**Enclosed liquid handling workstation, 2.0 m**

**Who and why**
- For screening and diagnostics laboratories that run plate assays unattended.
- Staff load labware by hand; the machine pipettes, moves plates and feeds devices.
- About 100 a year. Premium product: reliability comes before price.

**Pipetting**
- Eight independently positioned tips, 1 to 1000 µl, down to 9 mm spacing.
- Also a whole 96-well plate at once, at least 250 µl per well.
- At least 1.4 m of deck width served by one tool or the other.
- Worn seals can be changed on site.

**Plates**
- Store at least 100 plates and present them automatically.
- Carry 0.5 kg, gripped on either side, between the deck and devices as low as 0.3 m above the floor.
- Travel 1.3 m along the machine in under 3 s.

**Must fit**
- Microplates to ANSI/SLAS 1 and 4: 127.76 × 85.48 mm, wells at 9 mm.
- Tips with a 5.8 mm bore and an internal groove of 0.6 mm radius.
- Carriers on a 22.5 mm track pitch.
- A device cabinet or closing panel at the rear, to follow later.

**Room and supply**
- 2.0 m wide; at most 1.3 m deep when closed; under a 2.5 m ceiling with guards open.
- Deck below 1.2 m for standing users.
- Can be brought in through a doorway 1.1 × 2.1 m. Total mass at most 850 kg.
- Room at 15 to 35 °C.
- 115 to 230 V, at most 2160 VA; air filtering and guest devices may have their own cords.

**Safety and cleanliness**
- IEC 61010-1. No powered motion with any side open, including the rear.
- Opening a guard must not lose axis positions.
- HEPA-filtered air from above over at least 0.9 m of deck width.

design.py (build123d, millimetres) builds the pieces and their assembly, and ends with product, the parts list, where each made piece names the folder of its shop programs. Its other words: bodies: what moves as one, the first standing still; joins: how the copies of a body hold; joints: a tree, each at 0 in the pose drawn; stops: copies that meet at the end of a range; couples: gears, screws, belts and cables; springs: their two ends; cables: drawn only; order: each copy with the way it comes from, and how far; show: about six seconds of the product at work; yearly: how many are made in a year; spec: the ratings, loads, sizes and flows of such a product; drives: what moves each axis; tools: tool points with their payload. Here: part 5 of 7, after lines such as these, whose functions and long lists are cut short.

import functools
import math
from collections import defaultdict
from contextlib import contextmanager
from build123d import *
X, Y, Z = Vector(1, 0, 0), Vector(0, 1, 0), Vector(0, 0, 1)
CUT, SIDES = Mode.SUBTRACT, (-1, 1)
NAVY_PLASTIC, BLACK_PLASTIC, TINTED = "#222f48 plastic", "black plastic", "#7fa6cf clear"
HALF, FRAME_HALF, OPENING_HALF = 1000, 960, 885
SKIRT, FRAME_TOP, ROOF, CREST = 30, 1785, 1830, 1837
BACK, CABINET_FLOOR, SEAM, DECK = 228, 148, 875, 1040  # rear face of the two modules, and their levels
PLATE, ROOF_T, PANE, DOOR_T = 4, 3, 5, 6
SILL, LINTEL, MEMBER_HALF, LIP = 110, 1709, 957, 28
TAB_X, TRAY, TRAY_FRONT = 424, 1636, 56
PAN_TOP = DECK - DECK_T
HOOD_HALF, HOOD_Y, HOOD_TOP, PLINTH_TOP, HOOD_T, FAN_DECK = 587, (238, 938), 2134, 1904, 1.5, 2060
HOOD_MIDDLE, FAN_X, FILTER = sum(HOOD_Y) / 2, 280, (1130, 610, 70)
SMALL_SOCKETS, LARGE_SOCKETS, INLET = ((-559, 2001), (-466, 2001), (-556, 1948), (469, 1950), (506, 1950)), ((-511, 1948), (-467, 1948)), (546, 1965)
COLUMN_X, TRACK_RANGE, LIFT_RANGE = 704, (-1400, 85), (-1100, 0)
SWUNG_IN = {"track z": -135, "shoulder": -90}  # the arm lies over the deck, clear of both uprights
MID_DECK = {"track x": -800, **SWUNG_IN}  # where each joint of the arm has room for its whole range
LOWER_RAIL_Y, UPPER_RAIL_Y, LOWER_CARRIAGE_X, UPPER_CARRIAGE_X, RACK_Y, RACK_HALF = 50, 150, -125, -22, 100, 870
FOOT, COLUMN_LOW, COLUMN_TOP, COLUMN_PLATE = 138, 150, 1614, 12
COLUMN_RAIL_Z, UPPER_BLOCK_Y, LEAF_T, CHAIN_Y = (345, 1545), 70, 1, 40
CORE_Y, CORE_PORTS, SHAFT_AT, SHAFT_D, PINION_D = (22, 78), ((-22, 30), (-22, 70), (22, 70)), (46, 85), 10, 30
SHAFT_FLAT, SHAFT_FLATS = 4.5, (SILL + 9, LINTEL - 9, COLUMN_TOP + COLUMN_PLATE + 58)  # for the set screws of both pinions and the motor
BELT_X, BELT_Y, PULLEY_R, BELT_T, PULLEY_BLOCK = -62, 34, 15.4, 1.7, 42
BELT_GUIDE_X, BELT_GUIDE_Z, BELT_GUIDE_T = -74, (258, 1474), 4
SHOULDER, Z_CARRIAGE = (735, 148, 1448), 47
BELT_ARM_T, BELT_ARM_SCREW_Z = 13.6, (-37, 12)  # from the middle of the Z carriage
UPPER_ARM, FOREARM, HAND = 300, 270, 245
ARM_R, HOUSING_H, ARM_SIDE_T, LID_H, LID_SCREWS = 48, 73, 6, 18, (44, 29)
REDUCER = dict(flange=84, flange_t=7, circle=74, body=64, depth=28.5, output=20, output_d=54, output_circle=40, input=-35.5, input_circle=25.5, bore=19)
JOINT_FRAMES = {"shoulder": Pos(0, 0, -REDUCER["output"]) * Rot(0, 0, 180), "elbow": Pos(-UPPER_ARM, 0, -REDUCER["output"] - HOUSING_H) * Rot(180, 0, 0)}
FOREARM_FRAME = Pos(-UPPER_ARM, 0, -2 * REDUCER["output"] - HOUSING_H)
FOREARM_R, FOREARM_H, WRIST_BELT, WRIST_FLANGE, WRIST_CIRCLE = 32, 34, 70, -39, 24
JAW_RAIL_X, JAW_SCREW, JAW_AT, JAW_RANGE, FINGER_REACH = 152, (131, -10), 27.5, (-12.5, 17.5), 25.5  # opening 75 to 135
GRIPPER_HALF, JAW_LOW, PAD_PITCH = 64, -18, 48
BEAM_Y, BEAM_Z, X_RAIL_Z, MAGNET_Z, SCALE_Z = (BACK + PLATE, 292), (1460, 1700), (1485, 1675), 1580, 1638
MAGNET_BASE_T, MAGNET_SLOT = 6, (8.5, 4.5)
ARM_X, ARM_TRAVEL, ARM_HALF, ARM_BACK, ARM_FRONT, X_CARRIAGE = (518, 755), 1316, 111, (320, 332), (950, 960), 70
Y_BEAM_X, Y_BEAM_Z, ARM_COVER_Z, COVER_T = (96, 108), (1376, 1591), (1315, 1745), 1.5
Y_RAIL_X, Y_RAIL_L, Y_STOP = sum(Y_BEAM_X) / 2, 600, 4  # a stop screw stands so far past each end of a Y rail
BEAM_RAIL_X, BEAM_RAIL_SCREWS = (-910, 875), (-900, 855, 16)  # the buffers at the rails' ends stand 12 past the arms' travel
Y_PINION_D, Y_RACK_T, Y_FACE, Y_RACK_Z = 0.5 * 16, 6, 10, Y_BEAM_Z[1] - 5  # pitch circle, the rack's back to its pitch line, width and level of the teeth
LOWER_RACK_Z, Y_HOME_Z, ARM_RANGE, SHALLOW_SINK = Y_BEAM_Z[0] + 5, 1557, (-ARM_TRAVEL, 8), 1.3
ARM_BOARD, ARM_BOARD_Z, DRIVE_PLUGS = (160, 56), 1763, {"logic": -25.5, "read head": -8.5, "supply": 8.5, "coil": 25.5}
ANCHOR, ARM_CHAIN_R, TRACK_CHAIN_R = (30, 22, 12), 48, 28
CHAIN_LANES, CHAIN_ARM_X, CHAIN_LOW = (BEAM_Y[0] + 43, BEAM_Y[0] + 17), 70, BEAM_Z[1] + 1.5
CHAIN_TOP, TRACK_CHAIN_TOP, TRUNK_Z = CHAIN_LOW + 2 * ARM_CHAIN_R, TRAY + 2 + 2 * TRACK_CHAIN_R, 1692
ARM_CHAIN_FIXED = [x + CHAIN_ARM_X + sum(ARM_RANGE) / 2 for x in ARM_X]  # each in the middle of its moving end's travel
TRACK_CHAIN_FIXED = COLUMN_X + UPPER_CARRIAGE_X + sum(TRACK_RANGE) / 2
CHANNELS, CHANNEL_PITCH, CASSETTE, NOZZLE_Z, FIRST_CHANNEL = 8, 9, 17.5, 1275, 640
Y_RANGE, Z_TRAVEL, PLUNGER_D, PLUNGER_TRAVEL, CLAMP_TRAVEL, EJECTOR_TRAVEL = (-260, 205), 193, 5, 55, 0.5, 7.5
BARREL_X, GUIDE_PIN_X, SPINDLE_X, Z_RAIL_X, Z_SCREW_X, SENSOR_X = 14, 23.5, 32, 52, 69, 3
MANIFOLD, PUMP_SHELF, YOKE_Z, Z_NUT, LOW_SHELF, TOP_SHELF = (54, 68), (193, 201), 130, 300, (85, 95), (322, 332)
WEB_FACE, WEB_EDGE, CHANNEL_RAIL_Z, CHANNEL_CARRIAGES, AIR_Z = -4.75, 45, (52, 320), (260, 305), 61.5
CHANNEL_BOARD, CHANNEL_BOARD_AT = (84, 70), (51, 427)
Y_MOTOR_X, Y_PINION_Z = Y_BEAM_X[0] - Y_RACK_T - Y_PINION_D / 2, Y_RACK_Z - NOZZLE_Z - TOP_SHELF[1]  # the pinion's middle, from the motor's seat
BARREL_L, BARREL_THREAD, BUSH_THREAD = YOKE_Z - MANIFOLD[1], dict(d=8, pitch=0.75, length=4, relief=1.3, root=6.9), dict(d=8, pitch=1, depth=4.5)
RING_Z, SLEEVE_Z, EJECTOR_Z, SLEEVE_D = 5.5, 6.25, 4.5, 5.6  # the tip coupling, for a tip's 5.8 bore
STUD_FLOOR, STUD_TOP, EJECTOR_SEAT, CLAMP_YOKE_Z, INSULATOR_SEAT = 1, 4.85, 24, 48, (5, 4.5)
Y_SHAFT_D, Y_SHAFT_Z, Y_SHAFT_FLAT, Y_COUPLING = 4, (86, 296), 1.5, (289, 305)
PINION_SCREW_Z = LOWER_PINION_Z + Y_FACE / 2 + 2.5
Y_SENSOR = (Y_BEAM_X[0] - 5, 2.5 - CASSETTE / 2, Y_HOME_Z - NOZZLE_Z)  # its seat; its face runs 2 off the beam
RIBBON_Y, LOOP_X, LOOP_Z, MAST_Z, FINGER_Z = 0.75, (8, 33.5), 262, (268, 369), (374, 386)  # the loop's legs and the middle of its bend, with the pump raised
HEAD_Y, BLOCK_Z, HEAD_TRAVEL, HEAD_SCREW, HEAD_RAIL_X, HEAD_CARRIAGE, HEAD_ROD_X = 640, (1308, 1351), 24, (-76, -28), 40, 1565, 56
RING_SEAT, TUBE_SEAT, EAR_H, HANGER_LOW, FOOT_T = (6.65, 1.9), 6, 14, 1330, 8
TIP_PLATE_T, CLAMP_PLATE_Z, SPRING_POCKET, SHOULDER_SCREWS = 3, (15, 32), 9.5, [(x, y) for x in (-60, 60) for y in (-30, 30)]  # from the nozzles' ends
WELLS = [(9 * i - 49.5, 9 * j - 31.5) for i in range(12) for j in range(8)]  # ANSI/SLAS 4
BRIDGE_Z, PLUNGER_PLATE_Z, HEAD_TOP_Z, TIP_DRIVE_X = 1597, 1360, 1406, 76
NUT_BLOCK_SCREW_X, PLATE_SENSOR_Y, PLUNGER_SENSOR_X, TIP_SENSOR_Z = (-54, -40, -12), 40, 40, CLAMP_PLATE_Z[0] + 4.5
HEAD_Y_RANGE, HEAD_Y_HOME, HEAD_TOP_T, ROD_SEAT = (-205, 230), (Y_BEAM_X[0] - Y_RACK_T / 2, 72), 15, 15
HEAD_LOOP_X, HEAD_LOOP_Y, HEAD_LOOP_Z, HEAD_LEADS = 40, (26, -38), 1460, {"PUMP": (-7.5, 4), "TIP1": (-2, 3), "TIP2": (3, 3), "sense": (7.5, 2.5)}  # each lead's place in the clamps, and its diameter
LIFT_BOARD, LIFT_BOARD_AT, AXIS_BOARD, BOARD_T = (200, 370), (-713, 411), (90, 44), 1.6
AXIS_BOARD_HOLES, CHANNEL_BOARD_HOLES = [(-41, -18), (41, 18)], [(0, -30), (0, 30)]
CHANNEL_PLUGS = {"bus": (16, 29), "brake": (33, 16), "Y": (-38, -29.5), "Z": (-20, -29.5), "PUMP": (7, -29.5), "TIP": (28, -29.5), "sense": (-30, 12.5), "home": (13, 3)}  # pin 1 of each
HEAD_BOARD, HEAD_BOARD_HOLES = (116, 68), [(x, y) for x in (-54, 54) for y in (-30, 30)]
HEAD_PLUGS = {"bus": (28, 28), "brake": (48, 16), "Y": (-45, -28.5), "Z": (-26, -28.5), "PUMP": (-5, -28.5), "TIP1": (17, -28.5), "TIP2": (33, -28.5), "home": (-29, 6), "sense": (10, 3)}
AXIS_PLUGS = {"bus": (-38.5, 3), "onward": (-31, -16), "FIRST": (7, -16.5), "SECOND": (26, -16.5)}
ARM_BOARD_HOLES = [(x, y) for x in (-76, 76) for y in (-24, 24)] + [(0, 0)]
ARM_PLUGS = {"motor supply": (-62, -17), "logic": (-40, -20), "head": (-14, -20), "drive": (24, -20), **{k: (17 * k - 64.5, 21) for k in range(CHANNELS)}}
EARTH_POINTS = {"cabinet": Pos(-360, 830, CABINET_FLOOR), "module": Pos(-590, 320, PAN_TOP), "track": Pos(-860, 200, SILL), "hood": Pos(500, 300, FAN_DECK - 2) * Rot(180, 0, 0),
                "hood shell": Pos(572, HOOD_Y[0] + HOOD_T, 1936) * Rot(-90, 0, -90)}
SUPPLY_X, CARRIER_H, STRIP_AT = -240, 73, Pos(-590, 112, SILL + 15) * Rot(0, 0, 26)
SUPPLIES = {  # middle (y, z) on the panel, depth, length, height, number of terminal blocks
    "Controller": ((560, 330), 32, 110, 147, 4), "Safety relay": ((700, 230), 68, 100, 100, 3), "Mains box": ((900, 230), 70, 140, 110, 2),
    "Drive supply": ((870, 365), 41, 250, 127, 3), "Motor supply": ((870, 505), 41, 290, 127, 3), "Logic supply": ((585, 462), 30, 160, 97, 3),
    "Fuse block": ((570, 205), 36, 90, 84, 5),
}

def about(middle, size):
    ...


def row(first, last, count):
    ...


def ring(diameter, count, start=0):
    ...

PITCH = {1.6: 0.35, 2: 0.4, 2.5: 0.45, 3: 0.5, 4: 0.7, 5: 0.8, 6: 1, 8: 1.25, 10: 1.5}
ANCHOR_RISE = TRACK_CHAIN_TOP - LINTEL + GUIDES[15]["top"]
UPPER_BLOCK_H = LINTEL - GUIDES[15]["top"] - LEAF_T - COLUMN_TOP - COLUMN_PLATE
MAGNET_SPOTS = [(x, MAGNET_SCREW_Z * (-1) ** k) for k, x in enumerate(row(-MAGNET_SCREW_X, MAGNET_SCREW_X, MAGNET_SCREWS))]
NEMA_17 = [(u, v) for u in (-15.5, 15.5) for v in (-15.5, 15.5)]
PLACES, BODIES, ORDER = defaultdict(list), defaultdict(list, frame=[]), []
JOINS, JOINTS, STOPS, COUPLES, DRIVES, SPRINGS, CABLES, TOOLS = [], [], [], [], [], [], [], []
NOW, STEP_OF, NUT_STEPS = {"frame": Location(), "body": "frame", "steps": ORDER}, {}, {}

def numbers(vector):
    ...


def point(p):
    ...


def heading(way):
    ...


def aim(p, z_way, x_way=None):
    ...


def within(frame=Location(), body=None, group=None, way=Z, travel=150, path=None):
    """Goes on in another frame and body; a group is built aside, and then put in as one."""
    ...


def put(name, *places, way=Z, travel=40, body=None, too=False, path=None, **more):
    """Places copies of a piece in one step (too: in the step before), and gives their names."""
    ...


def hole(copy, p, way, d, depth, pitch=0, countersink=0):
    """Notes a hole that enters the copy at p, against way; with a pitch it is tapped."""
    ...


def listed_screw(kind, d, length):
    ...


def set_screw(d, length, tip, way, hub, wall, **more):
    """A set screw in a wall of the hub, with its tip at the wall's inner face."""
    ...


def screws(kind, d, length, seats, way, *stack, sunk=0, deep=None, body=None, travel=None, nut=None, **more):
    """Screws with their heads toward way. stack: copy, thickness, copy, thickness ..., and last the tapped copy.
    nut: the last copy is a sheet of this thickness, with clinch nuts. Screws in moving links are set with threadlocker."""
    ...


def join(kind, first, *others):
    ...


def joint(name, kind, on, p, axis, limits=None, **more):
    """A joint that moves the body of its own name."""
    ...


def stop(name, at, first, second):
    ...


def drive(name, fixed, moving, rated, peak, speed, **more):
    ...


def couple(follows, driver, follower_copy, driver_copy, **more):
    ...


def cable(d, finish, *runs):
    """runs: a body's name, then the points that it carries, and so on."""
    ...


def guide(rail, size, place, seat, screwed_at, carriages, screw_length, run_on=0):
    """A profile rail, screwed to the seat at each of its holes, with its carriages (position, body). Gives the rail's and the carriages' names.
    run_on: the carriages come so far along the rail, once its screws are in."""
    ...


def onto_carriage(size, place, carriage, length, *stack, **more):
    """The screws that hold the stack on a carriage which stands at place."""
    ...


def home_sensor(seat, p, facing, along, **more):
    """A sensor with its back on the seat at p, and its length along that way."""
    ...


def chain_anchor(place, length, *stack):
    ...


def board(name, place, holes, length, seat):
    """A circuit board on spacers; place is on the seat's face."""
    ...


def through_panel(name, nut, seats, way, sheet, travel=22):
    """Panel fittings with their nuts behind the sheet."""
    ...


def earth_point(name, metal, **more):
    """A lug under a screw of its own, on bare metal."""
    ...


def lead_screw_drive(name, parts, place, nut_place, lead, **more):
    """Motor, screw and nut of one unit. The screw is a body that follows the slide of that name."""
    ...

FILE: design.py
def hood(roof):
    in_deck, in_shell = 2, HOOD_T
    plinths = {s: put("Hood plinth", Pos(0, HOOD_MIDDLE, ROOF) * Rot(0, 0, 90 + 90 * s) * Pos(0, HOOD_Y[0] - 2 - HOOD_MIDDLE, 0)) for s in SIDES}
    hepa = put("Main filter", (0, HOOD_MIDDLE, ROOF))
    for s in SIDES:
        screws("Button", 4, 10, [(x, HOOD_MIDDLE + s * 322, ROOF + 5) for x in (-500, 0, 500)], Z, hepa, 3, plinths[s], 2, roof, nut=ROOF_T)
    with within(group="hood"):
        with within(Pos(0, HOOD_MIDDLE, FAN_DECK)):
            fan_deck = put("Fan deck")
            for s in SIDES:
                fan = put("Hood fan", (s * FAN_X, 0, -2), way=-Z)
                screws("Button", 4, 8, [(s * FAN_X + u, v, -5) for u in (-110, 110) for v in (-110, 110)], -Z, fan, 3, fan_deck, nut=in_deck)
            screws("Button", 4, 8, [(s * 484, 0, 3) for s in SIDES], Z, put("Prefilter"), 3, fan_deck, nut=in_deck)
        earth_point("hood", fan_deck, nut=in_deck)
        shell = put("Hood shell", way=X, travel=1250)
        earth_point("hood shell", shell, nut=in_shell)
        for s, y, count in zip(SIDES, HOOD_Y, (11, 4)):
            screws("Button", 3, 6, [(x, y, FAN_DECK - 14) for x in row(-573, 573, count)], Y * s, shell, HOOD_T, fan_deck, nut=in_deck)
        for name, spots in (("Small socket", SMALL_SOCKETS), ("Large socket", LARGE_SOCKETS)):
            through_panel(name, name.replace("socket", "panel nut"), [(x, HOOD_Y[0], z) for x, z in spots], -Y, HOOD_T)
        with within(aim((INLET[0], HOOD_Y[0], INLET[1]), -Y, X)):
            screws("Button", 3, 6, [(0, s * 29, 3) for s in SIDES], Z, put("Mains inlet"), 3, shell, nut=in_shell)
        for s in SIDES:
            end = put("Hood end", Pos(s * HOOD_HALF, HOOD_MIDDLE, ROOF) * Rot(0, 0, 90 - 90 * s), way=X * s)
            screws("Button", 4, 14, [(s * (HOOD_HALF + 10), HOOD_MIDDLE + v, FAN_DECK - 14) for v in (-280, 0, 280)], X * s, end, 10, fan_deck, nut=in_deck)
    for s, y in zip(SIDES, HOOD_Y):
        screws("Button", 3, 6, [(x, y + 2 * s, PLINTH_TOP - 25) for x in (-560, 0, 560)], Y * s, plinths[s], 2, shell, nut=in_shell)
    join("rests", put("Power brick", (359, 125, ROOF)), roof)


def screwed_in(seat, place, d, depth, pitch=1):
    """The tapped hole for a unit's own thread, which points to -z at place."""
    hole(seat, place.position, Plane(place).z_dir, d, depth, pitch)


def y_drive(name, arm, seat, place, rack, rated, speed):
    screwed_in(seat, place, 10, TOP_SHELF[1] - TOP_SHELF[0] + 2)
    motor, shaft = put("Y motor", place), put("Y motor shaft", place, body=name + " pinion", too=True)
    pinion = put("Y pinion", place, body=name + " pinion", way=-Z, travel=Y_FACE + 11)
    join("glue", shaft, pinion)  # the flat drives it, retaining compound keeps it on
    joint(name + " pinion", "hinge", name, place.position, Z)
    couple(name + " pinion", name, pinion, rack, ratio=-heading(X).X * 360 / (Y_PINION_D * math.pi), unit=True)
    drive(name, motor, shaft, rated, 1.5 * rated, speed)
    return shaft


def lower_pinion(name, frame, motor_shaft):
    """The shaft from the Y motor down to a second pinion. It is locked in its coupling with the channel set plumb."""
    with within(Pos(Y_MOTOR_X, 0, 0)):
        join("press", frame, put("Screw bush", (0, 0, LOW_SHELF[0]), way=-Z))
        with within(body=name + " pinion"):
            coupling = put("Y coupling", way=-Z, travel=10)
            set_screw(2, 3, (1, 0, Y_COUPLING[1] - 4), X, coupling, 3)
            pinion = put("Lower Y pinion", way=Y, travel=20)
            shaft = put("Y shaft", way=-Z, travel=220)
            set_screw(2, 3, (0, Y_SHAFT_FLAT, PINION_SCREW_Z), Y, pinion, Y_PINION_D / 2 - Y_SHAFT_FLAT)
            set_screw(2, 2, (0, Y_SHAFT_D / 2, Y_COUPLING[0] + 3.5), Y, coupling, 2)
            join("glue", coupling, shaft, motor_shaft)  # retaining compound takes up the play


def actuator(kind, seat, place, thread, body):
    screwed_in(seat, place, thread, MANIFOLD[1] - MANIFOLD[0])
    return put(f"{kind} actuator", place, travel=22), put(f"{kind} rod", place, body=body, too=True)


def pump(z_body, k):
    plunger_body, clamp_body, ejector_body = f"plunger {k}", f"tip clamp {k}", f"ejector {k}"
    body = put("Pump body")
    hole(body, (-4.25, 0, AIR_Z), -X, 2, 3, PITCH[2])
    join("glue", body, put(listed_screw("Set", 2, 3), aim((-4.25, 0, AIR_Z), -X), way=-X, travel=5))  # with thread sealant it plugs the cross drilling
    case, rod = actuator("Clamp", body, Pos(SPINDLE_X, 0, MANIFOLD[1]), 8, clamp_body)
    joint(clamp_body, "slide", z_body, (GUIDE_PIN_X, 0, MANIFOLD[1]), Z, (-CLAMP_TRAVEL, 0))
    drive(clamp_body, case, rod, 30, 40, 5)  # what the guide pin's friction leaves
    screwed_in(body, Pos(SENSOR_X, 0, MANIFOLD[1]), 3, 5, PITCH[3])
    put("Pressure sensor", (SENSOR_X, 0, MANIFOLD[1]), travel=10)  # it and the barrel are sealed by PTFE paste on their threads
    screwed_in(body, Pos(BARREL_X, 0, MANIFOLD[1]), BARREL_THREAD["d"], 5.2, BARREL_THREAD["pitch"])
    barrel = put("Barrel", (BARREL_X, 0, MANIFOLD[1]))
    put("Plunger seal", (BARREL_X, 0, YOKE_Z - 10))
    put("Plunger bush", (BARREL_X, 0, YOKE_Z))  # it unscrews for a new seal
    with within(body=plunger_body):
        yoke = put("Plunger yoke", (0, 0, YOKE_Z), way=-X)
        put("Plunger", (BARREL_X, 0, YOKE_Z), travel=80)
        set_screw(3, 3, (BARREL_X - PLUNGER_D / 2, 0, YOKE_Z + 4), -X, yoke, 3.5)
    top = Pos(SPINDLE_X, 0, PUMP_SHELF[1])
    screwed_in(body, top, 10, PUMP_SHELF[1] - PUMP_SHELF[0])
    motor, rotor, nut = lead_screw_drive(plunger_body, ("Pump motor", "Pump screw", "Pump nut"), top, Pos(SPINDLE_X, 0, YOKE_Z), -1, travel=90)
    joint(plunger_body, "slide", z_body, (BARREL_X, 0, YOKE_Z), Z, (0, PLUNGER_TRAVEL))
    stop(plunger_body, 0, yoke, barrel)
    stop(plunger_body, PLUNGER_TRAVEL, yoke, body)
    drive(plunger_body, motor, rotor, 20, 40, 26)
    home_sensor(body, (42, 0, YOKE_Z + 4), -X, Z, way=Y, travel=15)  # it sees the yoke at the plunger's zero
    mast = put("Ribbon mast", (42, 0, 0), way=-X, travel=10)
    screws("Cap", 2, 5, [(41, 6, MAST_Z[0] + z) for z in (8, 22)], -X, mast, 1, body)
    join("glue", mast, put("Ribbon clamp", (LOOP_X[1], RIBBON_Y, MAST_Z[1]), way=-X, travel=10))
    insulator = put("Nozzle insulator", way=-Z)
    air = put("Air tube", way=-Z)
    with within(body=clamp_body, group=f"sleeve {k}", way=-Z, travel=60):
        clamp = put("Clamp yoke", (0, 0, CLAMP_YOKE_Z))
        join("press", clamp, put("Guide pin", (GUIDE_PIN_X, 0, CLAMP_YOKE_Z)))  # it takes the moment between actuator and sleeve
        tube = put("Squeeze tube", (0, 0, SLEEVE_Z + 2), way=-Z)
        spring = put("Ejector spring", (0, 0, EJECTOR_Z + EJECTOR_SEAT), way=-Z)
        ejector = put("Ejector", (0, 0, EJECTOR_Z), way=-Z, body=ejector_body)
        squeeze = put("Squeeze ring", (0, 0, SLEEVE_Z), way=-Z)
    put("Tip ring", (0, 0, RING_Z), way=-Z)  # 50 Shore A; released it lies free, 5.6 across, and squeezed 30% it bulges into a tip's groove
    stud = put("Nozzle stud", way=-Z)
    join("glue", insulator, body, air)  # epoxy, which also seals
    join("glue", air, stud)
    join("glue", yoke, nut)
    join("glue", clamp, tube, rod)
    join("glue", tube, squeeze)
    joint(ejector_body, "slide", clamp_body, (0, 0, 20), Z, (0, EJECTOR_TRAVEL))
    stop(ejector_body, 0, ejector, squeeze)
    stop(ejector_body, EJECTOR_TRAVEL, ejector, clamp)
    SPRINGS.append({"copy": spring, "from": [ejector_body, numbers(point((0, 0, EJECTOR_Z + EJECTOR_SEAT)))], "to": [clamp_body, numbers(point((0, 0, CLAMP_YOKE_Z)))]})
    TOOLS.append({"on": stud, "at": numbers(point((0, 0, 0))), "payload_kg": 0.005})
    return body


def channel(k, arm, rack, carriages):
    y_body, z_body = f"channel {k} y", f"channel {k} z"
    with within(body=y_body):
        with within(group=f"channel {k}", way=-X):
            frame = put("Channel frame")
            middle = sum(CHANNEL_RAIL_Z) / 2
            seat = aim((Z_RAIL_X, WEB_FACE, middle), Y, Z)
            _, *blocks = guide("Channel rail", 7, seat, frame, row(-120, 120, 7), [(z - middle, z_body) for z in CHANNEL_CARRIAGES], 6, run_on=-280)
            join("press", frame, put("Screw bush", (Z_SCREW_X, 0, LOW_SHELF[0]), way=-Z))
            with within(body=z_body):
                with within(group=f"pump {k}", way=Y):
                    body = pump(z_body, k)
                for z, carriage_copy in zip(CHANNEL_CARRIAGES, blocks):
                    onto_carriage(7, seat * Pos(z - middle, 0, 0), carriage_copy, 5, body, 3, sunk=2.5)
            top = Pos(Z_SCREW_X, 0, TOP_SHELF[1])
            screwed_in(frame, top, 10, TOP_SHELF[1] - TOP_SHELF[0])
            motor, rotor, nut = lead_screw_drive(z_body, ("Z motor", "Z screw", "Z nut"), top, Pos(Z_SCREW_X, 0, Z_NUT), -4, travel=250)
            join("glue", body, nut)
            joint(z_body, "slide", y_body, (Z_RAIL_X, 0, sum(CHANNEL_CARRIAGES) / 2), Z, (-Z_TRAVEL, 0))
            drive(z_body, motor, rotor, 25, 50, 300, brake=True)
            lower_pinion(y_body, frame, y_drive(y_body, arm, frame, Pos(Y_MOTOR_X, 0, TOP_SHELF[1]), rack, 20, 350))
            home_sensor(frame, Y_SENSOR, X, Z)  # it finds the hole in the beam
            home_sensor(frame, (Z_SCREW_X - 1, 6, TOP_SHELF[0]), -Z, X, way=Y, travel=10)  # it sees the nut's lug at the top
            finger = put("Ribbon finger", (0, WEB_FACE, 0), way=Y)
            screws("Cap", 2, 5, [(x, WEB_FACE + 1, sum(FINGER_Z) / 2) for x in (48.5, 55.5)], Y, finger, 1, frame)
            join("glue", finger, put("Ribbon clamp", (LOOP_X[0], RIBBON_Y, FINGER_Z[1] - 2), way=Y))
            with within(aim((CHANNEL_BOARD_AT[0], WEB_FACE + 2, CHANNEL_BOARD_AT[1]), Y, -X)):
                put("Channel board")
                screws("Button", 2.5, 6, [(u, v, BOARD_T) for u, v in CHANNEL_BOARD_HOLES], Z, None, BOARD_T, frame)
        for way, z, carriage_copy in zip((Z, -Z), Y_BEAM_Z[::-1], carriages):
            onto_carriage(5, aim((Y_RAIL_X, 0, z - NOZZLE_Z), way, Y), carriage_copy, 10, frame, 10 - SHALLOW_SINK)
    joint(y_body, "slide", arm, (Y_RAIL_X, 0, 200), Y * heading(Y).Y, Y_RANGE)


def y_beam(upper, lower, rack_levels):
    """A beam with its racks and rails, on the +x side; the rack that it gives is the last. upper, lower: the carriages (y from the beam's middle, body)."""
    beam, rack = put("Y beam", (Y_RAIL_X, 0, Y_BEAM_Z[0])), None
    for z in rack_levels:
        rack = put("Y rack", (Y_BEAM_X[0], 0, z), way=-X)
        screws("Cap", 3, 10, [(Y_BEAM_X[1] - 5, y, z) for y in (-260, -100, 100, 260)], X, beam, 7, rack, sunk=5, deep=3.8)  # their holes end short of the tooth roots
    carriages = []
    for way, z, blocks in zip((Z, -Z), Y_BEAM_Z[::-1], (upper, lower)):
        if blocks:
            carriages.append(guide("Y rail", 5, aim((Y_RAIL_X, 0, z), way, Y), beam, row(-280, 280, 15), blocks, 6, run_on=400)[1:])
            screws("Cap", 4, 8, [(Y_RAIL_X, s * (Y_RAIL_L / 2 + Y_STOP), z) for s in SIDES], way, beam)  # their heads keep the carriages on the rail
    return beam, rack, carriages


def arm_back(lane):
    """The plate that rides the X rails, with its four carriages, the motor's coil, the read head, the drive, the arm's board and the end of its chain."""
    back = put("Arm back", (0, ARM_BACK[0], Y_BEAM_Z[0]))
    for z in X_RAIL_Z:
        for s in SIDES:
            place = aim((s * X_CARRIAGE, BEAM_Y[1], z), Y, X)
            onto_carriage(15, place, put("Carriage 15", place, way=-Y), 16, back, 12)
    coil = put("Motor coil", (0, ARM_BACK[0], MAGNET_Z), way=-Y)
    screws("Cap", 4, 20, [(x, ARM_BACK[1], MAGNET_Z + z) for x in (-60, 60) for z in (-15, 15)], Y, back, 12, coil, deep=10)
    screws("Cap", 3, 18, [(s * 11, ARM_BACK[1], SCALE_Z) for s in SIDES], Y, back, 12, put("Read head", (0, ARM_BACK[0], SCALE_Z), way=-Y), deep=8)
    screws("Button", 4, 12, [(s * 40, ARM_BACK[1] + 4, 1680) for s in SIDES], Y, put("Servo drive", (0, ARM_BACK[1], 1680), way=Y), 4, back)
    tow = put("Short chain arm" if lane == CHAIN_LANES[0] else "Chain arm", way=Y)
    screws("Button", 4, 10, [(s * CHAIN_ARM_X + u, ARM_BACK[1] + 2, 1705) for s in SIDES for u in (-8, 8)], Y, tow, 2, back)
    chain_anchor((CHAIN_ARM_X, lane, CHAIN_TOP), 14, tow)
    board("Arm board", aim((0, ARM_BACK[1] + 2, ARM_BOARD_Z), Y, -X), ARM_BOARD_HOLES, 10, tow)
    return back, coil


def arm_frame(name, lane, beams):
    with within(group=name + " back", way=-Y):
        back, coil = arm_back(lane)
    front_plate = put("Arm front", (0, ARM_FRONT[0], Y_BEAM_Z[0]), way=Y)
    for s, beam in beams.items():
        levels = (Y_BEAM_Z[0] + 25, sum(Y_BEAM_Z) / 2 + 40, Y_BEAM_Z[1] - 25)
        screws("Cap", 5, 16, [(s * Y_RAIL_X, ARM_BACK[0] + 6, z) for z in levels], -Y, back, 6, beam, sunk=6)
        screws("Cap", 5, 20, [(s * Y_RAIL_X, ARM_FRONT[1], z) for z in levels[::2]], Y, front_plate, 10, beam)
    return back, front_plate, coil


def arm_covers(back, front_plate, bumpers):
    covers = {s: put("Arm side cover", (s * (ARM_HALF + COVER_T / 2), (ARM_BACK[0] + ARM_FRONT[1]) / 2 + 2, ARM_COVER_Z[0]), way=X * s) for s in SIDES}
    nose_cover = put("Arm front cover", (0, ARM_FRONT[1], ARM_COVER_Z[0]), way=Y, travel=80)
    for s, cover in covers.items():
        screws("Button", 3, 8, [(s * (ARM_HALF + COVER_T), sum(ARM_BACK) / 2, z) for z in (1430, 1630)], X * s, cover, COVER_T, back)
        screws("Button", 3, 10, [(s * (ARM_HALF + 2 * COVER_T), sum(ARM_FRONT) / 2, z) for z in (1430, 1535)], X * s, nose_cover, COVER_T, cover, COVER_T, front_plate)
    if bumpers:  # they meet the other arm over the edges of both back plates
        join("glue", covers[1], *put("Arm bumper", *[aim((ARM_HALF + COVER_T, sum(ARM_BACK) / 2 + 1, z), X, Y) for z in X_RAIL_Z], way=X))


def channel_pack(arm):
    beams, middle = {}, (ARM_BACK[1] + ARM_FRONT[0]) / 2
    for s in SIDES:
        numbers_ = range(1 + (s > 0), CHANNELS + 1, 2)
        blocks = [(s * (FIRST_CHANNEL + CHANNEL_PITCH * (k - 1) - middle), f"channel {k} y") for k in numbers_]
        with within(Pos(0, middle, 0) * Rot(0, 0, 90 - 90 * s), group=f"channel bank {(s + 3) // 2}", way=X):
            beams[s], rack, carriages = y_beam(blocks, blocks, (LOWER_RACK_Z, Y_RACK_Z))
            for k, (y, body), *pair in zip(numbers_, blocks, *carriages):
                with within(Pos(0, y, NOZZLE_Z)):
                    channel(k, arm, rack, pair)
    return beams


def head_nozzles(block_copy):
    """96 couplings like a channel's: tube, stud and ring. One plate squeezes all rings, and a sprung one pushes the tips off."""
    ear, clamp_body, plate_body = BLOCK_Z[0] + EAR_H - NOZZLE_Z, "head tip clamp", "head tip plate"
    pocket = CLAMP_PLATE_Z[0] + SPRING_POCKET
    with within(Pos(0, 0, NOZZLE_Z)):
        drives = [actuator("Head clamp", block_copy, Pos(s * TIP_DRIVE_X, 0, ear), 14, clamp_body) for s in SIDES]
        tubes = put("Head tube", *[(x, y, 0) for x, y in WELLS], way=-Z, travel=TUBE_SEAT + 2)
        join("glue", block_copy, *tubes)  # pushed home in retaining compound, which also seals; a bent one is drawn out warm
        with within(body=clamp_body):
            clamp = put("Clamp plate", way=-Z)
            for s, (case, rod) in zip(SIDES, drives):
                screws("Cap", 4, 25, [(s * TIP_DRIVE_X, 0, CLAMP_PLATE_Z[0])], -Z, clamp, CLAMP_PLATE_Z[1] - CLAMP_PLATE_Z[0], rod)
            springs = put("Plate spring", *[(x, y, EJECTOR_Z + TIP_PLATE_T) for x, y in SHOULDER_SCREWS], way=-Z)
            home_sensor(clamp, (0, PLATE_SENSOR_Y, TIP_SENSOR_Z), -Z, X)  # a tip that stays on keeps the plate near it
            plate = put("Tip plate", (0, 0, EJECTOR_Z), way=-Z, body=plate_body)
            hangers = put("Shoulder screw", *[aim((x, y, EJECTOR_Z), -Z, X) for x, y in SHOULDER_SCREWS], way=-Z)
        for (x, y), spring in zip(SHOULDER_SCREWS, springs):
            hole(clamp, (x, y, pocket), -Z, 3, CLAMP_PLATE_Z[1] - pocket, PITCH[3])
            SPRINGS.append({"copy": spring, "from": [plate_body, numbers(point((x, y, EJECTOR_Z + TIP_PLATE_T)))], "to": [clamp_body, numbers(point((x, y, pocket)))]})
        put("Tip ring", *[(x, y, RING_Z) for x, y in WELLS], way=-Z, travel=8)
        for tube, stud in zip(tubes, put("Nozzle stud", *[(x, y, 0) for x, y in WELLS], way=-Z, travel=8)):
            join("glue", tube, stud)
        joint(clamp_body, "slide", "head z", (0, 0, CLAMP_PLATE_Z[1]), Z, (-CLAMP_TRAVEL, 0))
        drive(clamp_body, case, rod, 1200, 1400, 0.5)  # the rings take about 10 N each; two actuators in step, listed as one
        joint(plate_body, "slide", clamp_body, (0, 0, EJECTOR_Z), Z, (0, EJECTOR_TRAVEL))
        stop(plate_body, 0, plate, hangers[0])
        stop(plate_body, EJECTOR_TRAVEL, plate, clamp)
        TOOLS.append({"on": block_copy, "at": numbers(point((0, 0, 0))), "payload_kg": 0.1})


def multi_head():
    """Cylinder block, plungers and their drive, on the plate that rides the Z rails."""
    low, top = BLOCK_Z
    block_copy = put("Cylinder block", (0, 0, low))
    head_nozzles(block_copy)
    ties = put("Head rod", *[(s * HEAD_ROD_X, 0, top - ROD_SEAT) for s in SIDES])
    join("press", block_copy, *ties)
    put("Head ring", *[(x, y, top - RING_SEAT[1] / 2) for x, y in WELLS], travel=5)
    seal = put("Seal plate", (0, 0, top), travel=80)
    screws("Button", 3, 10, [(x, y, top + 3) for x in (-HEAD_ROD_X, HEAD_ROD_X) for y in (-24, 24)], Z, seal, 3, block_copy)
    home_sensor(seal, (PLUNGER_SENSOR_X, PLATE_SENSOR_Y, top + 3), Z, X)  # it sees the plunger plate at its zero
    with within(body="head plungers", group="plunger plate", travel=110):
        plate = put("Plunger plate", (0, 0, PLUNGER_PLATE_Z))
        join("press", plate, *put("Head plunger", *[(x, y, PLUNGER_PLATE_Z - 40) for x, y in WELLS], way=-Z, travel=12))
    lid, seat = put("Head top", (0, 0, HEAD_TOP_Z)), HEAD_TOP_Z + HEAD_TOP_T
    for s, tie in zip(SIDES, ties):
        screws("Cap", 5, 25, [(s * HEAD_ROD_X, 0, seat)], Z, lid, HEAD_TOP_T, tie)
    hole(plate, (0, 0, PLUNGER_PLATE_Z + 10), Z, 5, 10, PITCH[5])
    motor, spindle_copy = put("Plate motor", (0, 0, seat), travel=60), put("Plate screw", (0, 0, seat), body="head plungers", too=True)
    screws("Cap", 3, 10, [(u, v, seat - 6) for u, v in NEMA_17], -Z, lid, 6, motor, sunk=HEAD_TOP_T - 6, deep=4.5)
    joint("head plungers", "slide", "head z", (0, 0, PLUNGER_PLATE_Z), Z, (0, HEAD_TRAVEL))
    drive("head plungers", motor, spindle_copy, 300, 400, 20)
    back = put("Head back", (0, -44, low), way=-Y)
    screws("Cap", 4, 10, [(s * HEAD_ROD_X, -47.5, z) for s in SIDES for z in (low + 14,)], -Y, back, 3.5, block_copy, sunk=4.5)
    screws("Cap", 4, 10, [(s * 40, -47.5, HEAD_TOP_Z + 5) for s in SIDES], -Y, back, 3.5, lid, sunk=4.5)
    nut_block = put("Head nut block", (*HEAD_SCREW, 1530), way=Y)
    screws("Cap", 4, 10, [(x, -47.5, 1537) for x in NUT_BLOCK_SCREW_X], -Y, back, 3.5, nut_block, sunk=4.5)
    cover = put("Head cover", (0, 0, 1330), way=Y, travel=110)
    for s in SIDES:
        screws("Button", 3, 8, [(s * (62 + COVER_T), -48, z) for z in (1370, 1500)], X * s, cover, COVER_T, back)
    return back, nut_block

def head_pack(arm):
    beams, middle, carriages = {}, (ARM_BACK[1] + ARM_FRONT[0]) / 2, {}
    for s in SIDES:
        with within(Pos(0, middle, 0) * Rot(0, 0, 90 - 90 * s), group=f"head beam {(s + 3) // 2}", way=X):
            beams[s], rack, (carriages[s],) = y_beam([(s * (HEAD_Y + v - middle), "head y") for v in (-60, 60)], [], [Y_RACK_Z] * (s > 0))
    with within(Pos(0, HEAD_Y, 0), body="head y"):
        with within(group="head", way=Y, travel=420):
            hanger = put("Head hanger", (0, -65, BRIDGE_Z))
            seats = {s: aim((s * HEAD_RAIL_X, -65, 1462), Y, Z) for s in SIDES}
            blocks = {s: guide("Head rail", 12, seats[s], hanger, row(-110, 70, 5), [(HEAD_CARRIAGE - 1462, "head z")], 8)[1] for s in SIDES}
            with within(body="head z"):
                with within(group="multi-channel head", way=Y):
                    back, nut_block = multi_head()
                for s in SIDES:
                    onto_carriage(12, seats[s] * Pos(HEAD_CARRIAGE - 1462, 0, 0), blocks[s], 10, back, 7, sunk=1)
                join("glue", back, put("Lead clamp", (HEAD_LOOP_X, HEAD_LOOP_Y[1], HEAD_CARRIAGE), way=Y, travel=15))
                nut = put("Head nut", (*HEAD_SCREW, 1544))
                screws("Cap", 3, 10, [(HEAD_SCREW[0], HEAD_SCREW[1] + s * 8, 1547.5) for s in SIDES], Z, nut, 3.5, nut_block)
            top = (*HEAD_SCREW, BRIDGE_Z + 10)
            with within(group="head bridge", travel=260):
                bridge = put("Head bridge", (0, 0, BRIDGE_Z))
                join("glue", bridge, put("Lead clamp", (HEAD_LOOP_X, HEAD_LOOP_Y[0], BRIDGE_Z + 5), travel=15))
                home_sensor(bridge, (-15, -48, BRIDGE_Z), -Z, X)  # it sees the head's back at the top
                home_sensor(bridge, (*HEAD_Y_HOME, BRIDGE_Z), -Z, X)  # it sees the Y rack, and finds its front end
                motor, rotor = put("Head motor", top, travel=260), put("Head screw", top, body="head z screw", too=True)
                screws("Cap", 3, 14, [(HEAD_SCREW[0] + u, HEAD_SCREW[1] + v, BRIDGE_Z) for u, v in NEMA_17], -Z, bridge, 10, motor, deep=5)
            screws("Cap", 5, 20, [(x, -70, BRIDGE_Z + 10) for x in (-25, 25)], Z, bridge, 10, hanger)
            with within(group="head screw foot", way=-Z, travel=12):
                foot = put("Head screw foot", (0, 0, HANGER_LOW))
                join("glue", foot, put("Lift bush", (*HEAD_SCREW, HANGER_LOW - FOOT_T)))
            screws("Cap", 4, 16, [(x, -70, HANGER_LOW - FOOT_T) for x in (-52, -26)], -Z, foot, FOOT_T, hanger)
            joint("head z", "slide", "head y", top, Z, (-Z_TRAVEL, 0))
            joint("head z screw", "hinge", "head y", top, Z)
            couple("head z screw", "head z", rotor, nut, ratio=-90, unit=True)
            drive("head z", motor, rotor, 200, 300, 100, brake=True)
            y_drive("head y", arm, bridge, Pos(Y_MOTOR_X, 0, BRIDGE_Z + 10), rack, 20, 200)
            board("Head board", Pos(10, -30, BRIDGE_Z + 10), HEAD_BOARD_HOLES, 12, bridge)
        for s in SIDES:
            for v, carriage_copy in zip((-60, 60), carriages[s]):
                onto_carriage(5, aim((s * Y_RAIL_X, v, Y_BEAM_Z[1]), Z, Y), carriage_copy, 10, bridge, 10 - SHALLOW_SINK, sunk=SHALLOW_SINK)
        joint("head y", "slide", arm, (0, 0, BRIDGE_Z), Y, HEAD_Y_RANGE)
    return beams


def pipetting_arms(beam):
    face, middle = BEAM_Y[1], sum(BEAM_RAIL_X) / 2
    for z in X_RAIL_Z:
        guide("Beam rail", 15, aim((middle, face, z), Y, X), beam, [x - middle for x in row(*BEAM_RAIL_SCREWS)], [], 18)
    magnets = put("Magnet track", (0, face, MAGNET_Z), way=Y)
    screws("Button", 4, 12, [(x, face + MAGNET_BASE_T, MAGNET_Z + z) for x, z in MAGNET_SPOTS], Y, None, MAGNET_BASE_T, beam)
    join("glue", beam, put("Scale tape", (0, face, SCALE_Z), way=Y))  # its own adhesive backing
    tray = put("Cable tray", (0, BEAM_Y[0], BEAM_Z[1]))
    screws("Button", 4, 8, [(x, BEAM_Y[0] + 30, BEAM_Z[1] + 1.5) for x in (-850, 300, 840)], Z, tray, 1.5, beam)  # clear of the chains' lower runs
    for name, x, lane, fixed, pack in zip(("channel arm", "head arm"), ARM_X, CHAIN_LANES, ARM_CHAIN_FIXED, (channel_pack, head_pack)):
        chain_anchor((fixed, lane, CHAIN_LOW), 18, tray, 1.5, beam)
        with within(Pos(x, 0, 0), body=name):
            with within(group=name, way=X, travel=1080 - x):  # its carriages run onto the rails' ends
                back, front_plate, coil = arm_frame(name, lane, pack(name))
                arm_covers(back, front_plate, pack is channel_pack)
            joint(name, "slide", "frame", (0, face, MAGNET_Z), X, ARM_RANGE)
            drive(name, magnets, coil, 90, 200, 1000)
    for s, end in zip(SIDES, BEAM_RAIL_X):
        x = end + s * 11
        block_copy = put("Beam stop", (x, face, X_RAIL_Z[0]), way=Y)
        screws("Cap", 5, 30, [(x, face + 22, X_RAIL_Z[0] + v) for v in (-10, 10)], Y, block_copy, 22, beam)


def servo_joint(name, on, housing_body, output_body, limits):
    """Housing, frameless motor, strain wave unit and encoder, in the frame of the reducer's seat."""
    r, rotor_body = REDUCER, name + " rotor"
    housing = put("Joint housing", body=housing_body)
    stator = put("Joint stator", (0, 0, -52), body=housing_body, travel=70)
    head = put("Encoder head", (0, 0, -66), body=housing_body, way=-Z)
    with within(group=name + " rotor", travel=80):
        case, output = put("Reducer housing", body=housing_body), put("Reducer output", body=output_body, too=True)
        with within(body=rotor_body):
            shaft = put("Reducer input", too=True)
            hub = put("Rotor hub", (0, 0, r["input"]), way=-Z)
            screws("Cap", 3, 35, [(u, v, r["input"] - 31) for u, v in ring(r["input_circle"], 3)], -Z, hub, 31, shaft, deep=4.5)
            rotor = put("Joint rotor", (0, 0, -52), way=-Z)
    code = put("Encoder ring", (0, 0, -65.5), way=-Z, body=rotor_body)
    screws("Cap", 3, 14, [(u, v, r["flange_t"]) for u, v in ring(r["circle"], 6, 30)], Z, case, r["flange_t"], housing, body=housing_body)
    tube = put("Cable tube", (0, 0, -HOUSING_H), body=housing_body, way=-Z, travel=100)
    screws("Button", 3, 8, [(40, s * 10, -HOUSING_H - 2) for s in SIDES], -Z, tube, 2, housing, body=housing_body)
    join("glue", housing, stator, head)  # retaining compound
    join("glue", hub, rotor, code)
    up = Z * heading(Z).Z
    joint(name, "hinge", on, (0, 0, 0), up, limits, after={other: value for other, value in MID_DECK.items() if other != name})
    joint(rotor_body, "hinge", housing_body, (0, 0, 0), up)
    couple(rotor_body, name, shaft, output, ratio=50 if housing_body == name else -50, unit=True)
    drive(name, stator, rotor, 12, 17, 120)
    return housing, output


def on_output(output, length, *stack, **more):
    seats = [(u, v, REDUCER["output"] + sum(stack[1::2])) for u, v in ring(REDUCER["output_circle"], 6, 30)]
    screws("Cap", 3, length, seats, Z, *stack, output, deep=4.5, **more)


def gripper():
    """In the frame of the wrist's flange, x toward the fingers."""
    body = put("Gripper body")
    join("glue", body, put("Cable bush"))
    seat, (x, z), jaws = aim((JAW_RAIL_X, 0, -3), -Z, Y), JAW_SCREW, ("jaw", "second jaw")
    rail_copy, *carriages = guide("Jaw rail", 9, seat, body, (-50, 0, 50), [(JAW_AT, jaws[0]), (-JAW_AT, jaws[1])], 6)
    blocks = []
    for s, name, carriage_copy in zip((1, -1), jaws, carriages):
        with within(Pos(0, s * JAW_AT, 0), body=name):
            blocks.append(put("Jaw", way=-Z))
            finger = put("Finger", Pos(0, 0, JAW_LOW - 1.5) * Rot(90 - 90 * s, 0, 0), way=-Z)
            onto_carriage(9, seat, carriage_copy, 10, finger, 3, blocks[-1], 5)
            for u in about(HAND, PAD_PITCH):
                place = aim((u, s * FINGER_REACH, JAW_LOW - 3), -Z, X)
                screwed_in(finger, place, 3, 3, PITCH[3])
                put("Grip pad", place, way=-Z)
    place = aim((x, GRIPPER_HALF, z), Y, X)
    screwed_in(body, place, 7, 4)
    motor, rotor, nut = lead_screw_drive("jaw", ("Jaw motor", "Jaw screw", "Jaw nut"), place, aim((x, JAW_AT, z), Y, X), -1, way=Y, travel=2 * GRIPPER_HALF)
    second = put("Jaw nut", aim((x, -JAW_AT, z), Y, X), body=jaws[1], too=True)
    join("glue", blocks[0], nut)
    join("glue", blocks[1], second)
    joint(jaws[0], "slide", "wrist", (JAW_RAIL_X, 0, -7), Y, JAW_RANGE)
    joint(jaws[1], "slide", "wrist", (JAW_RAIL_X, 0, -7), -Y, JAW_RANGE)
    couple(jaws[1], "jaw screw", second, rotor, ratio=-1 / 360, unit=True)
    drive("jaw", motor, rotor, 20, 30, 25)
    TOOLS.append({"on": body, "at": numbers(point((HAND, 0, JAW_LOW - 12))), "payload_kg": 0.5})
    return body


def forearm():
    """In the frame of the elbow's output face, x toward the wrist."""
    link = put("Forearm")
    inners = []
    for z in (-32, -27):
        join("press", link, put("Wrist bearing outer", (FOREARM, 0, z)))
        inners.append(put("Wrist bearing inner", (FOREARM, 0, z), body="wrist", too=True))
    shaft = put("Wrist shaft", (FOREARM, 0, WRIST_FLANGE), body="wrist", way=-Z)
    wheel = put("Wrist pulley", (FOREARM, 0, -11), body="wrist")
    join("press", shaft, *inners)
    set_screw(3, 5, (FOREARM - 7.505, 0, -11), -X, wheel, 7.4, body="wrist", path=(-X * 20, Z * 30))
    x = FOREARM - WRIST_BELT
    motor, spindle_copy = put("Wrist motor", (x, 0, -31)), put("Wrist motor shaft", (x, 0, -31), body="wrist motor", too=True)
    screws("Button", 3, 6, [(x + s * 26.5, 0, -28) for s in SIDES], Z, motor, 3, link)
    pinion = put("Wrist pinion", (x, 0, -11), body="wrist motor")
    join("glue", spindle_copy, pinion)  # the flat drives it, retaining compound keeps it on
    band = put("Wrist belt", (x, 0, -11), in_place="wound")
    joint("wrist", "hinge", "elbow", (FOREARM, 0, 0), Z, (-180, 180), after={**MID_DECK, "elbow": 180})
    joint("wrist motor", "hinge", "elbow", (x, 0, 0), Z)
    couple("wrist motor", "wrist", pinion, wheel, belt=band)
    drive("wrist", motor, spindle_copy, 1.1, 2, 180)
    board("Axis board", Pos(100, 0, -31), AXIS_BOARD_HOLES, 10, link)
    cover = put("Forearm cover")
    screws("Button", 2.5, 6, [(u, s * 28, 0) for u in (50, 240) for s in SIDES], Z, cover, 1.5, link)
    with within(Pos(FOREARM, 0, WRIST_FLANGE) * Rot(0, 0, 180), body="wrist"):
        with within(group="gripper", way=-Z):
            body = gripper()
        screws("Button", 3, 10, [(u, v, -7) for u, v in ring(WRIST_CIRCLE, 4, 45)], -Z, body, 7, shaft)
    return link


def track_arm():
    """In the frame of the shoulder's output face. Gives that output."""
    frames, housings, outputs = JOINT_FRAMES, {}, {}
    for name, on, turns, limits in (("shoulder", "track z", "track z", (-180, 0)), ("elbow", "shoulder", "elbow", (-10, 350))):
        with within(frames[name], group=name + " drive"):
            housings[name], outputs[name] = servo_joint(name, on, "shoulder", turns, limits)
    with within(body="shoulder"):
        with within(frames["shoulder"] * Pos(0, 0, -HOUSING_H / 2)):
            for s in SIDES:
                with within(Rot(90 - 90 * s, 0, 0)):
                    with within(group=f"arm side {(s + 3) // 2}", way=Y):
                        side = put("Arm side", (0, ARM_R - ARM_SIDE_T, 0))
                        if s < 0:
                            board("Axis board", aim((UPPER_ARM / 2, ARM_R - ARM_SIDE_T, 0), -Y, X), AXIS_BOARD_HOLES, 10, side)
                    for name, x in (("shoulder", 42), ("elbow", UPPER_ARM - 42)):
                        screws("Button", 4, 12, [(x, ARM_R, z) for z in (-20, 20)], Y, side, ARM_SIDE_T, housings[name])
        for near, far in (("shoulder", "elbow"), ("elbow", "shoulder")):
            with within(frames[near]):
                lid = put("Arm lid")
                for name, x in ((near, LID_SCREWS[0]), (far, UPPER_ARM - LID_SCREWS[0])):
                    screws("Cap", 3, 20, [(x, s * LID_SCREWS[1], 14) for s in SIDES], Z, lid, 14, housings[name], sunk=4)
    with within(FOREARM_FRAME, body="elbow", group="forearm", way=-Z):
        link = forearm()
    with within(frames["elbow"], body="elbow"):
        on_output(outputs["elbow"], 20, link, 16, sunk=FOREARM_H - 16)
    return outputs["shoulder"]


def column():
    """In the column's frame. Gives foot, guide leaf and the parts that the track's drive and the Z carriage need."""
    core = put("Column core", (0, 0, COLUMN_LOW))
    seat = aim((0, CORE_Y[1], sum(COLUMN_RAIL_Z) / 2), Y, Z)
    start = SHOULDER[2] + Z_CARRIAGE - sum(COLUMN_RAIL_Z) / 2
    rail_copy, carriage_copy = guide("Column rail", 15, seat, core, row(-570, 570, 11), [(start, "track z")], 18, run_on=160)
    for s, end in zip(SIDES, COLUMN_RAIL_Z):
        z = end + s * 11
        screws("Button", 5, 25, [(u, CORE_Y[1] + 16, z) for u in (-10, 10)], Y, put("Column stop", (0, CORE_Y[1], z), way=Y), 16, core)
    plates = {}
    for s, name, z, level in ((-1, "Column foot", FOOT, COLUMN_LOW), (1, "Column head", COLUMN_TOP, COLUMN_TOP)):
        plate = plates[s] = put(name, (0, 0, z), way=Z * s)
        screws("Cap", 6, 20, [(x, y, level + s * 5.5) for x, y in CORE_PORTS], Z * s, plate, 5.5, core, sunk=COLUMN_PLATE - 5.5)
        with within(Pos(BELT_X, CORE_Y[0], level - s * PULLEY_BLOCK) * Rot(0, 90 - 90 * s, 0)):
            with within(group="upper pulley" if s > 0 else "lower pulley", way=-Z):
                block_copy = plates[s, "block"] = put("Pulley block")
                place, middle = aim((0, 40, 0), -Y, X), aim((0, BELT_Y - CORE_Y[0], 0), -Y, X)
                case = put("Column motor" if s > 0 else "Idler axle", place, way=Y)
                if s > 0:
                    motor, spindle_copy = case, put("Column motor shaft", place, body="z pulley", too=True)
                screws("Cap", 4, 14, [(u, 32.5, v) for u, v in ring(34, 4, 45)], -Y, block_copy, 7.5, case, sunk=4.5, deep=8)
                name = "z pulley" if s > 0 else "z idler"
                plates[s, "wheel"] = put("Column pulley" if s > 0 else "Idler", middle, body=name, way=-Y)
                if s > 0:
                    set_screw(3, 6, (0, 24.75, -5), -Z, plates[s, "wheel"], 6.5, body=name)
                joint(name, "hinge", "track x", (0, 0, 0), Y)
            screws("Cap", 5, 16, [(u, 26, PULLEY_BLOCK + 6) for u in (-20, 20)], Z, plate, 6, block_copy, sunk=COLUMN_PLATE - 6)
    band = put("Column belt", aim((BELT_X, BELT_Y, COLUMN_LOW + PULLEY_BLOCK), Y, Z), in_place="wound")
    with within(body="track z"):
        bracket = put("Shoulder bracket", (SHOULDER[0] - COLUMN_X, *SHOULDER[1:]), way=Y)
        onto_carriage(15, seat * Pos(start, 0, 0), carriage_copy, 16, bracket, 12)
        with within(Pos(BELT_X + PULLEY_R, 0, SHOULDER[2] + Z_CARRIAGE)):
            arm = put("Belt arm", way=Y, travel=100)
            screws("Cap", 5, 25, [(0, 112, z) for z in BELT_ARM_SCREW_Z], -X, arm, BELT_ARM_T, bracket)
            clamp = put("Belt clamp", way=-X, travel=12)
            screws("Cap", 4, 12, [(-4, 49, z) for z in (-12, 12)], -X, clamp, 4, arm)
    joint("track z", "slide", "track x", (0, CORE_Y[1], SHOULDER[2]), Z, LIFT_RANGE)
    couple("z pulley", "track z", plates[1, "wheel"], clamp, belt=band)
    couple("z idler", "z pulley", plates[-1, "wheel"], plates[1, "wheel"], belt=band)
    drive("track z", motor, spindle_copy, 180, 400, 500, brake=True)
    with within(group="column cover", way=-Y, travel=80):
        cover = put("Column cover")
        for s, z in zip(SIDES, BELT_GUIDE_Z):
            strip = put("Belt guide", Pos(BELT_GUIDE_X, CORE_Y[0] + BELT_GUIDE_T / 2, z) * Rot(90 - 90 * s, 0, 0), way=Y)
            screws("Button", 3, 6, [(BELT_GUIDE_X - 3.5 * u, CORE_Y[0] - 2, z + 14 * s * u) for u in SIDES], -Y, cover, 2, strip)
    for s, level in ((-1, COLUMN_LOW), (1, COLUMN_TOP)):
        seats = [(BELT_X + u, CORE_Y[0] - 2, level - s * v) for u in (-26, 26) for v in (8, 76)]
        screws("Button", 4, 8, seats, -Y, cover, 2, plates[s, "block"])
    join("press", plates[-1], put("Shaft bearing outer", (*SHAFT_AT, COLUMN_LOW - 8)))
    inner = put("Shaft bearing inner", (*SHAFT_AT, COLUMN_LOW - 8), body="track shaft", too=True)
    top = COLUMN_TOP + COLUMN_PLATE
    gear_motor, hollow = put("Track motor", (*SHAFT_AT, top)), put("Track motor output", (*SHAFT_AT, top), body="track shaft", too=True)
    screws("Cap", 4, 16, [(SHAFT_AT[0] + u, SHAFT_AT[1] + v, top + 6) for u in (-30, 30) for v in (0, 14)], Z, gear_motor, 6, plates[1])
    drive("track x", gear_motor, hollow, 190, 400, 800)
    board("Terminal board", Pos(-78, 135, top) * Rot(0, 0, 90), AXIS_BOARD_HOLES, 12, plates[1])
    with within(Pos(UPPER_CARRIAGE_X, 0, top)):
        block_copy = put("Upper block", (0, UPPER_BLOCK_Y, 0))
        with within(Pos(0, 0, UPPER_BLOCK_H), group="guide leaf"):
            leaf = put("Guide leaf")
            put("Anchor spacer", *[(s * 9, CHAIN_Y, LEAF_T) for s in SIDES])
            anchor = put("Chain anchor", (0, CHAIN_Y, LEAF_T + ANCHOR_RISE))
            screws("Button", 3, 20, [(s * 9, CHAIN_Y, 0) for s in SIDES], -Z, leaf, LEAF_T, None, ANCHOR_RISE, anchor)
        screws("Cap", 4, 65, [(s * 13, UPPER_BLOCK_Y, UPPER_BLOCK_H + LEAF_T) for s in SIDES], Z, leaf, LEAF_T, block_copy, UPPER_BLOCK_H, plates[1])
    return plates[-1], leaf, bracket, (inner, hollow)


def track_gripper(sill, lintel, uprights):
    lower_seat, upper_seat = aim((0, LOWER_RAIL_Y, SILL), Z, X), aim((0, UPPER_RAIL_Y, LINTEL), -Z, X)
    at = row(-860, 860, 17)
    lower = guide("Long rail", 15, lower_seat, sill, at, [(COLUMN_X + LOWER_CARRIAGE_X, "track x")], 14)
    upper = guide("Long rail", 15, upper_seat, lintel, at, [(COLUMN_X + UPPER_CARRIAGE_X, "track x")], 14)
    racks = []
    for s, z, member in ((1, SILL, sill), (-1, LINTEL, lintel)):
        racks.append(put("Track rack", Pos(0, RACK_Y, z) * Rot(0, 90 - 90 * s, 0), way=Z * s))
        screws("Button", 4, 20, [(x, RACK_Y + 12, z + s * 15) for x in row(-850, 850, 6)], Z * s, racks[-1], 15, member)
    for s in SIDES:
        place = aim((s * OPENING_HALF, 125, FOOT + 6), -X * s, Y)
        screwed_in(uprights[s], place, 6, PLATE)
        buffer = put("Buffer", place, way=-X * s)
        stop("track x", TRACK_RANGE[s > 0], "Column foot-1", buffer)
    with within(Pos(COLUMN_X, 0, 0), body="track x"):
        with within(group="column", way=-Y, travel=260):
            foot, leaf, bracket, on_shaft = column()
        onto_carriage(15, lower_seat * Pos(LOWER_CARRIAGE_X, 0, 0), lower[1], 16, foot, COLUMN_PLATE)
        onto_carriage(15, upper_seat * Pos(UPPER_CARRIAGE_X, 0, 0), upper[1], 5, leaf, LEAF_T)
        with within(body="track shaft"):
            upper_pinion = put("Track pinion", (*SHAFT_AT, LINTEL - 16), way=X, travel=60)
            shaft = put("Track shaft", (*SHAFT_AT, 0), travel=1700)  # a tube through the sill backs the bearing's inner ring
            inner, hollow = on_shaft
            join("press", shaft, inner)  # a push fit on h6 shafting
            pinions = [put("Track pinion", (*SHAFT_AT, SILL + 2), way=-Z, travel=100), upper_pinion]
            for hub, z, wall in zip((*pinions, hollow), SHAFT_FLATS, (9.3, 9.3, 5.5)):
                set_screw(5, 5, (SHAFT_AT[0] + SHAFT_FLAT, SHAFT_AT[1], z), X, hub, wall, path=(X * 60, Z * (60 if z < SEAM else 0) - Y * 20))
        joint("track x", "slide", "frame", (0, LOWER_RAIL_Y, SILL), X, TRACK_RANGE, after=SWUNG_IN)
        joint("track shaft", "hinge", "track x", (*SHAFT_AT, SILL), Z)
        couple("track shaft", "track x", pinions[0], racks[0], ratio=360 / (PINION_D * math.pi), unit=True)
    with within(Pos(*SHOULDER), body="track z"):
        with within(group="track arm", way=-Z, travel=20):
            output = track_arm()
        with within(Pos(0, 0, -REDUCER["output"])):
            on_output(output, 18, bracket, 14)
    with within(group="track cover", way=-Y, travel=80):
        cover = put("Track cover")
        chain_anchor((TRACK_CHAIN_FIXED, CHAIN_Y, TRAY + 2), 14, cover)
        join("glue", cover, *put("Cable clip", *[aim((x, PLATE, TRUNK_Z), Y, X) for x in row(-780, 20, 5)], way=Y))  # they keep the trunk out of the chain's lane
    screws("Button", 4, 6, [(x, PLATE - 2, 1727) for x in row(-770, 460, 5)], -Y, cover, 2, lintel)


# ---------------------------------------------------------------- wiring

EARTH_LEAD = "#b5c426 rubber"
WHITE_LEAD, BLACK_LEAD, RED_LEAD, GREEN_LEAD, FLAT_LEAD = "#e6e2d8 rubber", "black rubber", "#b3241c rubber", "#5fae2c rubber", "#b9b9bd plastic"


def terminal(unit, k):
    """The floor of a unit's terminal block, and a point in front of it."""
    (y, z), deep, length, high, sockets = SUPPLIES[unit]
    x, level = SUPPLY_X - deep / 2, z + row(14 - high / 2, high / 2 - 14, sockets)[k]
    return [(x, y - length / 2 + 8, level), (x, y - length / 2 - 14, level)]


def link(d, finish, start, end, *between):
    cable(d, finish, *terminal(*start), *between, *terminal(*end)[::-1])


def plug(board_name, number, name, high=6):
    """A point in a board's plug, or over it."""
    u, v = {"Channel board": CHANNEL_PLUGS, "Head board": HEAD_PLUGS, "Arm board": ARM_PLUGS}.get(board_name, AXIS_PLUGS)[name]
    return tuple((NOW["frame"].inverse() * PLACES[board_name][number - 1] * Pos(u + 1, v, high)).position)


def pair(d, *runs):
    """Two leads side by side."""
    for s, finish in zip(SIDES, (RED_LEAD, BLACK_LEAD)):
        cable(d, finish, *(item if isinstance(item, str) else Vector(item) + X * s * 0.6 * d for item in runs))


def ribbon(d, *runs):
    """A ribbon that bends about y."""
    for s in SIDES:
        cable(d, FLAT_LEAD, *(item if isinstance(item, str) else Vector(item) + Y * s * 0.6 * d for item in runs))


def coil_of(centre, diameter, turns, rise, tilt=0):
    """Points of spare length that lies in loops."""
    steps = [(u, v, rise * k / 6) for k, (u, v) in enumerate(ring(diameter, 6, 180) * turns)]
    return [tuple((Pos(centre) * Rot(tilt, 0, 0) * Pos(step)).position) for step in steps]


def half_turn(start, end, way):
    """The points of a bend from the end of one leg to the end of the other, which bulges that way."""
    middle, spoke = (Vector(start) + Vector(end)) / 2, (Vector(start) - Vector(end)) / 2
    return [middle + spoke * math.cos(t) + way * spoke.length * math.sin(t) for t in row(0, math.pi, 5)]


def energy_chain(body, fixed, moving, travel, spare):
    """A self-supporting chain between two anchors, long enough for the travel. Its links, with the flat cables inside, are drawn as one cable"""
    (x0, y, low), (x1, _, high) = ((x - ANCHOR[0] / 2, y, z + ANCHOR[2] / 2) for x, y, z in (fixed, moving))
    straight = (travel[1] - travel[0]) / 2 + 2 * spare
    bend = (x0 + x1 - straight) / 2
    cable(ANCHOR[2], BLACK_PLASTIC, "frame", (x0, y, low), *half_turn((bend, y, low), (bend, y, high), -X), body, (x1 - spare, y, high), (x1, y, high))


def earth_wiring():
    lug = {name: (place * Pos(18, 0, 2.5)).position for name, place in EARTH_POINTS.items()}
    box = terminal("Mains box", 0)
    cable(3, EARTH_LEAD, *box, (-300, 818, 165), lug["cabinet"])
    cable(3, EARTH_LEAD, *box, (-345, 700, 170), (-345, 420, 600), (-535, 326, 900), (-535, 326, PAN_TOP + 6), (-552, 322, PAN_TOP + 14), lug["module"])
    cable(3, EARTH_LEAD, *box, (-350, 700, 152), (-360, 275, 152), (-480, 234, 151), (-780, 230, 152), (-820, 204, 122), lug["track"])
    cable(3, EARTH_LEAD, (INLET[0], HOOD_Y[0] + 24, INLET[1] + 15), (INLET[0], 295, 2010), (535, 300, 2048), lug["hood"])
    cable(3, EARTH_LEAD, (INLET[0], HOOD_Y[0] + 24, INLET[1] + 15), (INLET[0] + 10, 282, 1990), (572, 262, 1984), (572, 244, 1970), lug["hood shell"])
